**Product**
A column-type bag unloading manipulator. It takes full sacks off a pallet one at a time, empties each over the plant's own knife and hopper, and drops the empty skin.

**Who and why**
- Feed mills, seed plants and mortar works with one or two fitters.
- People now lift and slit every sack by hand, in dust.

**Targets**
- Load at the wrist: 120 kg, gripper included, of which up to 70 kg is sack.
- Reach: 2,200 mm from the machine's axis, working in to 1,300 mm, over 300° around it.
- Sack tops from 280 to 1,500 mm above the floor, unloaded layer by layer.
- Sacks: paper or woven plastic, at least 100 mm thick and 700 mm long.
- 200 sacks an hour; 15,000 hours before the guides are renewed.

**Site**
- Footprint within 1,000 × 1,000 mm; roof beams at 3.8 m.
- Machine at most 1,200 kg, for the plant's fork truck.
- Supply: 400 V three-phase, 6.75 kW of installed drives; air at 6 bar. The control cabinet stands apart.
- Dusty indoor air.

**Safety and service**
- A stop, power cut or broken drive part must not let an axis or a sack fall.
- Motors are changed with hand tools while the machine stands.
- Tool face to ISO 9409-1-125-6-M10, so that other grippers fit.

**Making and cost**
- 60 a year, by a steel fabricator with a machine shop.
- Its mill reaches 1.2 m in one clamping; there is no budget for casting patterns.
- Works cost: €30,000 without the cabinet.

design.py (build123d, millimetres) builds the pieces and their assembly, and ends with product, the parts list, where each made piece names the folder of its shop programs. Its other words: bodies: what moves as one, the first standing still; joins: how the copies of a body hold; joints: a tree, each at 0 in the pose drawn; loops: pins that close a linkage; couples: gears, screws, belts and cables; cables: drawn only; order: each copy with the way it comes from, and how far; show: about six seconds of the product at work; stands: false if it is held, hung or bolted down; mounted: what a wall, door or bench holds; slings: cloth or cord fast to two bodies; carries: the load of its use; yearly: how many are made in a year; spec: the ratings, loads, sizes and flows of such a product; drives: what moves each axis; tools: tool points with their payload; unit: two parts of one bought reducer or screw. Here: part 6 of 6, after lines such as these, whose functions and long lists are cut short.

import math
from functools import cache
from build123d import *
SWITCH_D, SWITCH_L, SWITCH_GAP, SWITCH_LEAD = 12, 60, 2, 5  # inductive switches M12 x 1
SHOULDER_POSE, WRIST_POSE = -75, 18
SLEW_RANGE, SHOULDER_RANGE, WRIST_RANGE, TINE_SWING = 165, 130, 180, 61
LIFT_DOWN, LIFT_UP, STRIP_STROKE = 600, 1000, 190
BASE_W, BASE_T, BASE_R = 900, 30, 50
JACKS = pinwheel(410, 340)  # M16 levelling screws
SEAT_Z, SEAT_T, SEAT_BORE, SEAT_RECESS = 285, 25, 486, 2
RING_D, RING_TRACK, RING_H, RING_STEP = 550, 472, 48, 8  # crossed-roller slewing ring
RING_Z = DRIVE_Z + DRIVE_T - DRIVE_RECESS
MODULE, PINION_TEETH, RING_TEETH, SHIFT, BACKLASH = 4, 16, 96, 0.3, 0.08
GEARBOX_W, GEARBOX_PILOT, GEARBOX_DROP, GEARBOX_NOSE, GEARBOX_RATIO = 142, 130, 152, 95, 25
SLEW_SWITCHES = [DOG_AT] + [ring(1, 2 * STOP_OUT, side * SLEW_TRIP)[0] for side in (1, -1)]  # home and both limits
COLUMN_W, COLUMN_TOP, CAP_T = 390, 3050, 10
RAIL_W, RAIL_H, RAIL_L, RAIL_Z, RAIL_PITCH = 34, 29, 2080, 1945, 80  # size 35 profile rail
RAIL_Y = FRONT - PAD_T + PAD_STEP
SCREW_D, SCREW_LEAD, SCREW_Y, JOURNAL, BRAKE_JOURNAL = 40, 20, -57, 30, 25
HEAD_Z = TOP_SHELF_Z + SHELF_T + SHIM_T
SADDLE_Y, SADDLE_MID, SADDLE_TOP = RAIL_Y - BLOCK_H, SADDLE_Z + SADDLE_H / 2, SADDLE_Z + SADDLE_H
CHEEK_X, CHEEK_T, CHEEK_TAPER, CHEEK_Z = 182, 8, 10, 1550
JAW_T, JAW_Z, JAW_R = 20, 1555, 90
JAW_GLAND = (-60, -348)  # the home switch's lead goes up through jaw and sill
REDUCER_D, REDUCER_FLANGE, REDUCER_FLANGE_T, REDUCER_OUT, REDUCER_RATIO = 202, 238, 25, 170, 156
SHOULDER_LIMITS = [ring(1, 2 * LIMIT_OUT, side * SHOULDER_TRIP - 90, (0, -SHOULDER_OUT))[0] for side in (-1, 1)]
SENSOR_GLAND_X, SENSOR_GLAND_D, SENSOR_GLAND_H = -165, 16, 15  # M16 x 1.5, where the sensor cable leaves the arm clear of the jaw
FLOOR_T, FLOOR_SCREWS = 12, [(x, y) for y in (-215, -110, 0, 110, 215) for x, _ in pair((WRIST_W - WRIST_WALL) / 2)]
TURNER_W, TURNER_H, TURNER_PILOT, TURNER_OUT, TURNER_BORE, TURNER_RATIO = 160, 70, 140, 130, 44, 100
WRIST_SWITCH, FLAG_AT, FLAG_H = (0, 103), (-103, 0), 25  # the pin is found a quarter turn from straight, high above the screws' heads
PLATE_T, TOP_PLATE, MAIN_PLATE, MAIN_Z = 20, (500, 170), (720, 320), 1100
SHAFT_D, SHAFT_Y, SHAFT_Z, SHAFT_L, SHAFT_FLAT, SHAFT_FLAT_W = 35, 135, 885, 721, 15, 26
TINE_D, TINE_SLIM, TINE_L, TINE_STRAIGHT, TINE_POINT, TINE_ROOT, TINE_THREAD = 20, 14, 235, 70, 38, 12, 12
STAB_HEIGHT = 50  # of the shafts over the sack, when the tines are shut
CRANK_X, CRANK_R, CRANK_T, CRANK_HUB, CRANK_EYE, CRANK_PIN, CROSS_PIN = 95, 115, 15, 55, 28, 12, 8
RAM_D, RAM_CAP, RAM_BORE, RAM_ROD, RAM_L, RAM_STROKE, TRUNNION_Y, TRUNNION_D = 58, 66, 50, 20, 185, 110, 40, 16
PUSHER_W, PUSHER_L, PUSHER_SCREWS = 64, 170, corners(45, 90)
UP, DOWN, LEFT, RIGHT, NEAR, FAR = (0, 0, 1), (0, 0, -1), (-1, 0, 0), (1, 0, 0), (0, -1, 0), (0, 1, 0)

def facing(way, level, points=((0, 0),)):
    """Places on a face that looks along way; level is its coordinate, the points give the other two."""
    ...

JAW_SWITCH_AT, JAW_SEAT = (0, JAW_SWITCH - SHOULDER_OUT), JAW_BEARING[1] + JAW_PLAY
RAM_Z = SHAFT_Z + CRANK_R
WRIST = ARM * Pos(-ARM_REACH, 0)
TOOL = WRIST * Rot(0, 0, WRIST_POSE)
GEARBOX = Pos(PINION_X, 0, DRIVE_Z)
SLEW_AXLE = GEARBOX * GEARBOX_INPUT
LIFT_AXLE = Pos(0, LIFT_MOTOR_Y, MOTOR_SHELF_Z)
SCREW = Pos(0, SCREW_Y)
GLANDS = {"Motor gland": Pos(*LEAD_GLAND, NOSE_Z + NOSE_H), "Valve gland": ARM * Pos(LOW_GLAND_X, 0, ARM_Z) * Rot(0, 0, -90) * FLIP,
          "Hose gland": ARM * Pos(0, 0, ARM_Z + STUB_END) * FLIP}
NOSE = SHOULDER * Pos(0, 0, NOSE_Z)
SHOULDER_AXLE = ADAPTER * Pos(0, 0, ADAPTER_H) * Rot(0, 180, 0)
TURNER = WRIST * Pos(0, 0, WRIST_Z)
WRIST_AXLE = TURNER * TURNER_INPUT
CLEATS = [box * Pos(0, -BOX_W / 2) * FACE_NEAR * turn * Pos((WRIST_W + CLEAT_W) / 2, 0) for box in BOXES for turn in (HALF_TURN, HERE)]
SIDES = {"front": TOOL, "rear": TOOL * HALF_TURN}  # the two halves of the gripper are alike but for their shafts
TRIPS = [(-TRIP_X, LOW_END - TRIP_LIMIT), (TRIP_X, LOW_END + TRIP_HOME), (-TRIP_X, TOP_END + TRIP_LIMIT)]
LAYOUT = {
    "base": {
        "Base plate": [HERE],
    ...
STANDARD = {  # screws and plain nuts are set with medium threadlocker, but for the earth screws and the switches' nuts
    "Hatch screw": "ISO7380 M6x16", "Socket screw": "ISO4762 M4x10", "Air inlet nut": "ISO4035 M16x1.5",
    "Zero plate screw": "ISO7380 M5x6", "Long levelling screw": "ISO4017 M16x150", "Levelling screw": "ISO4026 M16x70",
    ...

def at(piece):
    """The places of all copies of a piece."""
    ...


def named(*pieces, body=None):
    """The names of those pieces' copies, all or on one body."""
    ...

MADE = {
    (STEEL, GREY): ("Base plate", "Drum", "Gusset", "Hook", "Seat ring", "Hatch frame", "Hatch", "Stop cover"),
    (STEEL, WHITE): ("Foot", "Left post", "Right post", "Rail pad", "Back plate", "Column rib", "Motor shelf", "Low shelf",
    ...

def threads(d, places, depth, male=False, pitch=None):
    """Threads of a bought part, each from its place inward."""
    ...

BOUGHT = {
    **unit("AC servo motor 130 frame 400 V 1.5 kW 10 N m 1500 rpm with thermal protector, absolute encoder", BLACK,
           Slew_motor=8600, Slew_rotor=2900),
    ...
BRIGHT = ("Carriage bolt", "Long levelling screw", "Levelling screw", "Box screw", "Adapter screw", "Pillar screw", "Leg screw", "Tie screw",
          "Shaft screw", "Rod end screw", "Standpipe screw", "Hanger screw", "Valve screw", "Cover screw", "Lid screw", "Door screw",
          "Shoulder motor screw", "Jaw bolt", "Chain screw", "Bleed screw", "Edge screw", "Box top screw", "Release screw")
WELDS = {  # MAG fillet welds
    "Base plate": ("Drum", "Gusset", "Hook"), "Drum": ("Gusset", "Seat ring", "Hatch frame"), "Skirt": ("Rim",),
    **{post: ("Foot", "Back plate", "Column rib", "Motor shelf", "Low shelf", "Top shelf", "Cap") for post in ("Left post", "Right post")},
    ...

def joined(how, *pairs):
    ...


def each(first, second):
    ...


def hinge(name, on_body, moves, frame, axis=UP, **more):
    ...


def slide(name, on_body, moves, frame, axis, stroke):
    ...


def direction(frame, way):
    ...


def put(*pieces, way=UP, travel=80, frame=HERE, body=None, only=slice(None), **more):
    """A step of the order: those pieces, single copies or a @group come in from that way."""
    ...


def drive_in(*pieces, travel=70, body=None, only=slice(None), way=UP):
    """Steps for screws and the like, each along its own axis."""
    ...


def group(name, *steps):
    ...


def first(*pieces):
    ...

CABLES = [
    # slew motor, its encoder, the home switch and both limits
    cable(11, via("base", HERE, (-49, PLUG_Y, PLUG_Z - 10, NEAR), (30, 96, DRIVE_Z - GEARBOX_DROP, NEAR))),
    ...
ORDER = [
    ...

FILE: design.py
    group("saddle", first("Saddle"), *drive_in("Yoke dowel"), put("Nut yoke", way=FAR), *drive_in("Yoke screw", "Grease divider", "Divider screw", "Edge screw")),
    put("@saddle", path=[[0, 0, 100], [0, -200, 0]]), *drive_in("Block screw"), *drive_in("Nut screw", travel=40),
    put("Head shim", travel=20), put("Bearing head", travel=220), *drive_in("Bearing washer", only=slice(4, 8), travel=20), *drive_in("Head screw", travel=45),
    *[put(outer, inner, travel=300) for outer, inner in each("Thrust bearing", "Thrust bearing race")],
    put("Retainer", travel=270), *drive_in("Retainer screw", travel=30), put("Locknut", travel=270),
    put("Screw key", way=RIGHT, travel=15), put("Brake", "Brake disc", "Encoder hub", travel=240), *drive_in("Brake screw"),
    *drive_in("Encoder screw", travel=20),
    put("Screw pulley", path=[[0, 0, -70], [0, -200, 0]]), *drive_in("Pulley screw", "End plate", "End screw", body="lift screw", travel=35),
    group("lift motor", first("Lift motor", "Lift rotor"), put("Motor pulley"), *drive_in("Pulley screw", body="lift rotor", travel=30)),
    put("@lift motor", path=[[0, 0, -90], [0, 320, 0]]),
    put("Belt", in_place="wound"),  # it is endless, and is slipped over the screw's free end while the motor hangs low
    put("Lift motor bolt", path=[[0, 0, -360], [0, 400, 0]]), put("Lift motor washer", travel=25), put("Lift motor nut", travel=25),
    *[group(f"switch {k}", first(bracket), *drive_in("Switch", body="column", only=slice(k, k + 1)), *drive_in("Switch nut", body="column", only=slice(k, None, 3)))
      for k, bracket in enumerate(named("Switch bracket"))],
    *[put(f"@switch {k}", way=NEAR) for k in range(len(TRIPS))], *drive_in("Bracket screw", travel=15),
    *drive_in("Lid", "Lid screw", "Door", "Door screw"),
    put("Chain angle", way=LEFT), *drive_in("Angle screw"),
    group("reducer", first("Shoulder reducer", "Shoulder output"), put("Case seal", travel=35), *drive_in("Drain plug")),
    group("carriage", first("Throat"), put("Buffer pad", way=NEAR), put("Deck", "Lower deck", way=NEAR), put("Nose", way=NEAR), put("Sill", way=FAR),
          put("Carriage top"), put("Cheek-1", way=LEFT), put("Cheek-2", way=RIGHT), put("Carriage plate", way=FAR),
          put("@reducer", way=DOWN, travel=120), *drive_in("Reducer screw"), *drive_in("Earth lug", "Earth screw", body="carriage"),
          *drive_in("Switch box", "Switch box screw", travel=40), *drive_in("Switch", "Switch nut", body="carriage", only=slice(1, 3)),
          put("Cheek guard", way=LEFT, travel=20), put("Throat guard", way=FAR, travel=20)),
    *drive_in("Carriage dowel", "Carriage shim"), put("@carriage", way=NEAR), *drive_in("Carriage bolt"), *drive_in("Buffer", body="carriage", travel=20),
    group("adapter", first("Motor adapter"), put("Adapter seal", way=DOWN, travel=30), *drive_in("Grease nipple", "Vent plug", body="carriage")),
    put("@adapter"), *drive_in("Adapter screw", "Motor seal"),
    group("shoulder motor", first("Shoulder motor", "Shoulder rotor"), *drive_in("Shoulder input"), *drive_in("Hub screw", body="shoulder rotor", travel=20)),
    put("@shoulder motor", travel=140), *drive_in("Shoulder motor screw", travel=35), *drive_in("Conduit socket", "Conduit screw"),
    group("arm", first("Bottom skin"), put("Arm rib", "Stop rib", "Eye boss"), put("Root collar", way=DOWN), put("Arm wall-1"), put("Arm wall-2"),
          put("Tip boss", way=DOWN), put("Root hub"), put("Top skin"), put("Pipe collar"), put("Standpipe")),
    put("@arm", path=[[0, 0, -6], [0, -400, 0]]), *drive_in("Root bolt", travel=50), put("Stub", way=DOWN), *drive_in("Stub screw"),
    put("Jaw bearing", "Jaw bearing race", way=DOWN),
    group("jaw", first("Jaw"), *drive_in("Switch", "Switch nut", body="carriage", only=slice(1)), *drive_in("Switch gland"), put("Jaw dowel")),
    put("@jaw", way=DOWN), *drive_in("Jaw bolt"),
    group("tip pipe", first("Tip pipe"), put("Pipe flange", travel=160)), put("@tip pipe", travel=180),
    *drive_in("Pipe flange screw", "Gland", *GLANDS, "Sensor gland", "Cable eye", "Standpipe screw", "Tip pipe screw", "Arm cover", "Arm cover screw", travel=25),
    group("wrist housing", first("Wrist roof"), put("Wrist wall", way=DOWN), put("Cleat", way=DOWN, travel=140)),
    put("Neck", way=DOWN), put("@wrist housing", way=DOWN), *drive_in("Wrist bolt"),
    put("Hose clamp", way=DOWN, travel=140), *drive_in("Clamp screw"), *drive_in("Earth lug", "Earth screw", body="arm", travel=140),
    group("wrist motor", first("Wrist motor", "Wrist rotor"), *drive_in("Wrist input"), *drive_in("Hub screw", body="wrist rotor", travel=20)),
    group("wrist drive", first("Wrist reducer", "Wrist output"), put("@wrist motor", way=NEAR, frame=WRIST), *drive_in("Wrist motor screw", travel=25),
          put("Wrist floor", way=DOWN), *drive_in("Wrist reducer screw", "Board spacer", "Wrist board", "Board screw"),
          *drive_in("Switch", "Switch nut", body="arm"), put("Rotary joint", "Rotary joint rotor"), *drive_in("Stay screw")),
    put("@wrist drive", way=DOWN, travel=140), *drive_in("Floor screw"),
    *drive_in("Wrist box", way=FAR), *drive_in("Box screw", "Box top screw", travel=20),
    *[{"put": named("Box nut")[3 * k:3 * k + 3], "path": [direction(cleat, (0, 0, -12)), direction(cleat, (100, 0, 0))]} for k, cleat in enumerate(CLEATS)],
    *drive_in("Box cap", "Hose cap"), put("Box plug", way=DOWN), *drive_in("Port plug", way=DOWN, travel=20), *drive_in("Motor entry", "Signal entry", travel=20),
    put("Tool flange", way=DOWN), *drive_in("Flange screw"), put("Tool dowel", way=DOWN),
    group("gripper top", first("Top plate"), put("Home pin"), put("Pillar", way=DOWN), *drive_in("Pillar screw", only=slice(4))),
    put("@gripper top", way=DOWN), *drive_in("Tool screw"), put("Trunk", way=DOWN), *drive_in("Trunk grommet", travel=20),
    *[group(f"hanger {k}", first(f"Hanger-{k}"), *drive_in("Hanger bush", only=slice(k - 1, k))) for k in (1, 2, 3, 4)],
    *[group(f"{side} cylinder", first(f"Tine cylinder-{k}", f"Tine piston-{k}"),
            put(f"@hanger {2 * k - 1}", way=LEFT, frame=TOOL), put(f"@hanger {2 * k}", way=RIGHT, frame=TOOL)) for k, side in enumerate(SIDES, 1)],
    group("main plate", first("Main plate"), put("Stripper cylinder", "Stripper piston", way=DOWN), *drive_in("Cylinder screw", travel=35),
          *drive_in("Linear bushing", "Bushing screw", "Trunk pin"), put("Valve post", "Sensor post"), *drive_in("Post screw"),
          *drive_in("Air release", "Release screw", "Earth lug", "Earth screw", body="gripper")),
    put("Pillar foot", way=DOWN), put("@main plate", way=DOWN), *drive_in("Pillar screw", only=slice(4, 8)),
    put("@front cylinder", way=DOWN), put("@rear cylinder", way=DOWN), *drive_in("Hanger screw", travel=160),
    *[group(f"{side} shaft", first(f"{side.title()} shaft"), put("Crank", body=f"{side} tines", way=LEFT, frame=frame, travel=300),
            *drive_in("Cross pin", body=f"{side} tines"), put("Tine", body=f"{side} tines", way=DOWN), put("Tine nut", body=f"{side} tines"))
      for side, frame in SIDES.items()],
    *[step for side in SIDES for step in (put(f"@{side} shaft", way=DOWN), *drive_in("Crank pin", "Pin screw", body=f"{side} tines", travel=32))],
    *[group(f"leg {k}", first(f"Leg-{k}"), *drive_in("Bush", only=slice(k - 1, k))) for k in (1, 2, 3, 4)],
    *[group(f"{end} end", {"put": [f"@leg {front}"]}, put(f"Side tie-{k}", way=FAR, frame=TOOL), put(f"@leg {rear}", way=FAR, frame=TOOL))
      for k, end, front, rear in ((1, "left", 2, 3), (2, "right", 1, 4))],
    put("@left end", way=LEFT, frame=TOOL), put("Tie rod", way=RIGHT, frame=TOOL, travel=700), put("@right end", way=RIGHT, frame=TOOL),
    *drive_in("Leg screw", "Tie screw", "Side tie screw", "Shaft washer", "Shaft screw"),
    group("stripper", first("Stripper"), put("Stripper bar"), *drive_in("Bar screw")),
    put("Guide rod", way=DOWN, travel=560), put("@stripper", way=DOWN, travel=240), *drive_in("Stripper screw", "Guide screw"),
    put("Valve block", way=RIGHT, frame=TOOL), *drive_in("Valve screw", "Gauge"),
    group("bag sensor", first("Rod end"), put("Sensor rod", way=DOWN), put("Sensor nut", way=DOWN, travel=140), put("Bag sensor", way=DOWN)),
    *drive_in("Rod end washer"), put("@bag sensor", way=NEAR, frame=TOOL), *drive_in("Rod end screw"),
    put("Cable chain", way=LEFT, travel=200), *drive_in("Chain clamp", travel=50), *drive_in("Chain screw"),
    *[put("Strain relief", way=NEAR, only=slice(k, None, 2)) for k in range(2)], *drive_in("Relief screw"),
    put("Lower bellows", way=NEAR, travel=100), put("Upper bellows", way=NEAR, travel=100), *drive_in("Bellows screw", "Bellows top screw", travel=15),
    group("hatch", first("Hatch"), *drive_in("Base socket", "Socket screw", "Air inlet", "Air inlet nut", "Grease nipple", body="base")),
    put("@hatch", way=FAR), *drive_in("Hatch screw"),
]

PLANNED = {piece: {"threads": cut} for piece, cut in (
    ("Base plate", threads(16, facing(UP, BASE_T, JACKS), BASE_T)),
    ("Seat ring", threads(SWITCH_D, facing(UP, SEAT_T, SLEW_SWITCHES), SEAT_T, pitch=1)),
    ("Lower deck", threads(SWITCH_D, facing(UP, CHEEK_T, SHOULDER_LIMITS), CHEEK_T, pitch=1)),
    ("Jaw", threads(SWITCH_D, facing(UP, JAW_T, [JAW_SWITCH_AT]), JAW_T, pitch=1) + threads(SENSOR_GLAND_D, facing(UP, JAW_T, [JAW_GLAND]), JAW_T, pitch=1.5)),
    ("Wrist floor", threads(SWITCH_D, facing(UP, FLOOR_T, [WRIST_SWITCH]), FLOOR_T, pitch=1)))}
SACK_TOP = 280  # of the last layer on a pallet


def stab(swing, seconds):
    height = STAB_HEIGHT * math.tan(math.radians(TINE_SWING)) / math.tan(math.radians(swing))
    return {"move": {"lift": round(SACK_TOP + height - SHAFT_Z), "front tines": swing, "rear tines": swing}, "seconds": seconds, "steady": True}


product = {
    "name": "Column-type bag unloading manipulator",
    "yearly": 60,
    "pieces": {
        **{piece: {"folder": piece.lower().replace(" ", "_"), "material": material, "finish": finish, **PLANNED.get(piece, {})}
           for (material, finish), pieces in MADE.items() for piece in pieces},
        **BOUGHT,
        **{piece: {"bought": name, **({"finish": "zinc steel"} if piece in BRIGHT else {})} for piece, name in STANDARD.items()},
    },
    "bodies": {body: named(*pieces, body=body) for body, pieces in LAYOUT.items()},
    "joins": [
        *joined("weld", *[(a, b) for piece, others in WELDS.items() for a in named(piece) for b in named(*others)]),
        *joined("weld", *zip(sorted(2 * named("Left post", "Right post")), named("Rail pad")), *zip(named("Left post", "Right post"), named("Runner")),
                ("Arm wall-1", "Arm wall-2"), ("Arm wall-2", "Root hub-1"), ("Arm wall-2", "Root collar-1"), ("Arm wall-1", "Tip boss-1"),
                ("Cleat-1", "Wrist wall-2"), ("Cleat-2", "Wrist wall-1"), ("Cleat-3", "Wrist wall-1"), ("Cleat-4", "Wrist wall-2")),
        *joined("press", *each("Bush", "Leg"), *each("Hanger bush", "Hanger"), *each("Cross pin", "Crank"), *each("Trunk grommet", "Trunk"),
                *each("Trunk pin", "Main plate"), *each("Rotary joint rotor", "Wrist output"), *zip(named("Stop dowel"), named("Stop block", "Turntable")),
                *[(nut, "Cover-1") for nut in named("Clinch nut")],
                *[(dowel, f"{host}-1") for pin, host in (("Foot dowel", "Turntable"), ("Carriage dowel", "Saddle"), ("Jaw dowel", "Jaw"),
                                                        ("Tool dowel", "Tool flange"), ("Yoke dowel", "Saddle"), ("Home pin", "Top plate"),
                                                        ("Foot bearing race", "Ball screw"), ("Jaw bearing race", "Stub")) for dowel in named(pin)],
                *zip(named("Box cap", "Hose cap"), sorted(2 * named("Wrist box")))),
        *joined("clamp", *each("Cable star", "Loom clamp"), *each("Cable star", "Loom cap")),
        *joined("snap", *zip(named("Box plug"), sorted(2 * named("Wrist box"))), ("Slew grommet-1", "Drive plate-1"),
                ("Cheek guard-1", "Cheek-1"), ("Throat guard-1", "Throat-1"),
                *zip(named("Port plug", "Motor entry", "Signal entry"), sorted(2 * named("Wrist wall"))),
                *[(grommet, "Left post-1") for grommet in named("Port grommet", "Top grommet")]),
    ],
    "joints": [
        hinge("slew", "base", "column", Pos(0, 0, RING_Z + RING_H / 2), range=[-SLEW_RANGE, SLEW_RANGE]),
        hinge("pinion", "base", "pinion", GEARBOX),
        hinge("slew rotor", "base", "slew rotor", SLEW_AXLE),
        slide("lift", "column", "carriage", Pos(0, RAIL_Y - RAIL_H / 2, SADDLE_MID), UP, [-LIFT_DOWN, LIFT_UP]),
        hinge("lift screw", "column", "lift screw", SCREW * Pos(0, 0, HEAD_Z)),
        hinge("lift rotor", "column", "lift rotor", LIFT_AXLE),
        hinge("shoulder", "carriage", "arm", NOSE, range=[-SHOULDER_RANGE - SHOULDER_POSE, SHOULDER_RANGE - SHOULDER_POSE]),
        hinge("shoulder rotor", "carriage", "shoulder rotor", SHOULDER_AXLE),
        hinge("wrist", "arm", "gripper", TURNER, range=[-WRIST_RANGE - WRIST_POSE, WRIST_RANGE - WRIST_POSE]),
        hinge("wrist rotor", "arm", "wrist rotor", WRIST_AXLE),
        *[joint for side, frame in SIDES.items() for joint in (
            hinge(f"{side} tines", "gripper", f"{side} tines", frame * Pos(0, -SHAFT_Y, SHAFT_Z), RIGHT, range=[0, TINE_SWING]),
            hinge(f"{side} trunnion", "gripper", f"{side} barrel", frame * Pos(-CRANK_X, -TRUNNION_Y, RAM_Z), RIGHT),
            slide(f"{side} stroke", f"{side} barrel", f"{side} piston", frame * Pos(-CRANK_X, -TRUNNION_Y, RAM_Z), NEAR, [0, RAM_STROKE]))],
        slide("strip", "gripper", "stripper", TOOL * Pos(0, 0, MAIN_Z - PUSHER_L), DOWN, [0, STRIP_STROKE]),
    ],
    "loops": [{"between": [f"{side} piston", f"{side} tines"], "at": tuple((frame * Pos(-CRANK_X, -SHAFT_Y, RAM_Z)).position),
               "axis": direction(frame, RIGHT)} for side, frame in SIDES.items()],
    "couples": [
        {"follows": "pinion", "drive": "slew", "ratio": RING_TEETH / PINION_TEETH, "between": ["Pinion-1", "Geared ring-1"]},
        {"follows": "slew rotor", "drive": "pinion", "ratio": GEARBOX_RATIO, "between": ["Slew input-1", "Gearbox shaft-1"], "unit": True},
        {"follows": "lift screw", "drive": "lift", "ratio": -360 / SCREW_LEAD, "between": ["Ball screw-1", "Ball nut-1"], "unit": True},
        {"follows": "lift rotor", "drive": "lift screw", "between": ["Motor pulley-1", "Screw pulley-1"], "belt": "Belt-1"},
        {"follows": "shoulder rotor", "drive": "shoulder", "ratio": -REDUCER_RATIO, "between": ["Shoulder input-1", "Shoulder output-1"], "unit": True},
        {"follows": "wrist rotor", "drive": "wrist", "ratio": TURNER_RATIO, "between": ["Wrist input-1", "Wrist output-1"], "unit": True},
    ],
    "drives": [
        {"joint": "slew", "by": ["Slew motor-1", "Slew rotor-1"], "rated": 1200, "peak": 3000, "speed": 60},
        {"joint": "lift", "by": ["Lift motor-1", "Lift rotor-1"], "rated": 5000, "peak": 12500, "speed": 500, "brake": True},
        {"joint": "shoulder", "by": ["Shoulder motor-1", "Shoulder rotor-1"], "rated": 750, "peak": 2200, "speed": 90},
        {"joint": "wrist", "by": ["Wrist motor-1", "Wrist rotor-1"], "rated": 190, "peak": 500, "speed": 180},
        *[{"joint": f"{side} tines", "by": [f"Tine cylinder-{k}", f"Tine piston-{k}"], "rated": 80, "peak": 95, "speed": 120} for k, side in enumerate(SIDES, 1)],
        {"joint": "strip", "by": ["Stripper cylinder-1", "Stripper piston-1"], "rated": 990, "peak": 1170, "speed": 250},
    ],
    # with the gripper, 70 kg make the rated 120 kg and a little more; the bag hangs on both rows of tines, midway between them
    # In the stab the lift follows the tines' swing, so that each slides in through one hole: its point goes 76 deep at most and ends 64 deep,
    # in any sack of 100 or more. The bag sensor gives the sack's top. The drive only lets the weight down, and stops when 1.5 kN of it is borne below
    "tools": [{"on": "Main plate-1", "at": tuple((TOOL * Pos(0, 0, SHAFT_Z - TINE_L / 2)).position), "payload_kg": 70}],
    "slings": [[copy, "column", "carriage"] for copy in named("Lower bellows", "Upper bellows", "Cable chain")],
    # Supply, from the cabinet through the socket in the base:
    #   400 V three-phase behind a main switch and a 16 A breaker: four servo drives behind the safety relay, whose stop button and
    #     fence gate brake them and then cut their torque; without power each drive shorts its motor, and both lift brakes close
    #     slew 4 A (peak 11), lift 8 A (peak 20), shoulder 4 A (peak 12), wrist 2 A (peak 6): one power cable with earth and one encoder cable each
    #   earth, 6 mm2: from the socket to a bare stud of its own on base, column, carriage, wrist and gripper
    #   24 V, 4 A, through the brake contactor: the lift motor's brake in its power cable, the screw's brake (1.7 A) by its own lead
    #     the contactor drops on a stop, at any limit, and when the screw's encoder and the motor's differ by 2 mm of lift (a broken belt)
    #   24 V, 0.5 A, through the safety relay and the I/O unit's outputs: four valve coils by the valve cable (tines shut and open, stripper out and back)
    #     with no coil fed, both valves vent their pilots and the check valves lock all three cylinders where they stand
    #   24 V, 1 A, from the I/O unit: by the valve cable and the wrist board's fuse, all sensors of the wrist and gripper
    #   inputs of the safety relay: two limits each of slew, lift and shoulder (by its switch box), which cut every drive's torque within 20 ms
    #   inputs of the I/O unit: slew home, lift home, the screw's encoder, shoulder home;
    #     by the sensor cable wrist home, bag, air pressure, both tine cylinders' strokes and shut ends, and the stripper's ends
    #   air, 0.6 MPa from the cabinet's filter, regulator and two-channel dump valve, which the safety relay vents on a stop or an open gate:
    #     the 10 mm hose to the valves, 8 mm tubes to the three cylinders
    #     4 mm tubes lead from all four locked lines to the air release, whose button vents them before a jam is cleared;
    #     the gauge shows the highest of the four, and its switch keeps the beacon lit and the gate locked while any holds air
    # The leads to the wrist part at keyed plugs under the arm's first cover, so that each length is drawn in and renewed on its own
    "cables": CABLES,
    "order": ORDER,
    "show": [
        stab(23, 1), *[stab(swing, 0.2) for swing in (30, 38, 48, TINE_SWING)],
        {"move": {"lift": 550}, "seconds": 2},
        {"move": {"slew": 60, "shoulder": 100, "wrist": -100}, "seconds": 1.5},
        {"move": {"front tines": 0, "rear tines": 0}, "seconds": 0.5},
        {"move": {"strip": STRIP_STROKE}, "seconds": 0.5},
        {"move": {"slew": 0, "lift": 0, "shoulder": 0, "wrist": 0, "strip": 0}, "seconds": 1.5},
    ],
    "stands": False,
    "mounted": ["Base plate-1"],
    "carries": [{"on": named("Front shaft", "Rear shaft"), "newtons": 700}],
    "spec": {
        "grams": 1030000,
        "size": [None, None, COLUMN_TOP],
        "mates": [["Tool flange-1", "PCD 125"]],
        "volts": 400, "watts": 6750,
        "work": [{"drive": f"{side} stroke", "by": "fluid", "out": f"{side} tines", "travel": TINE_SWING, "newtons": 70000, "rated": 1170} for side in SIDES],
        # beyond the inlet the air runs in the hoses and the bought valves and cylinders
        "flows": [{"of": "air", "bar": 6, "bore": 8, **{mouth: tuple((at("Air inlet")[0] * Pos(0, 0, z)).position) for mouth, z in (("in", 34), ("out", -12))}}],
    },
}
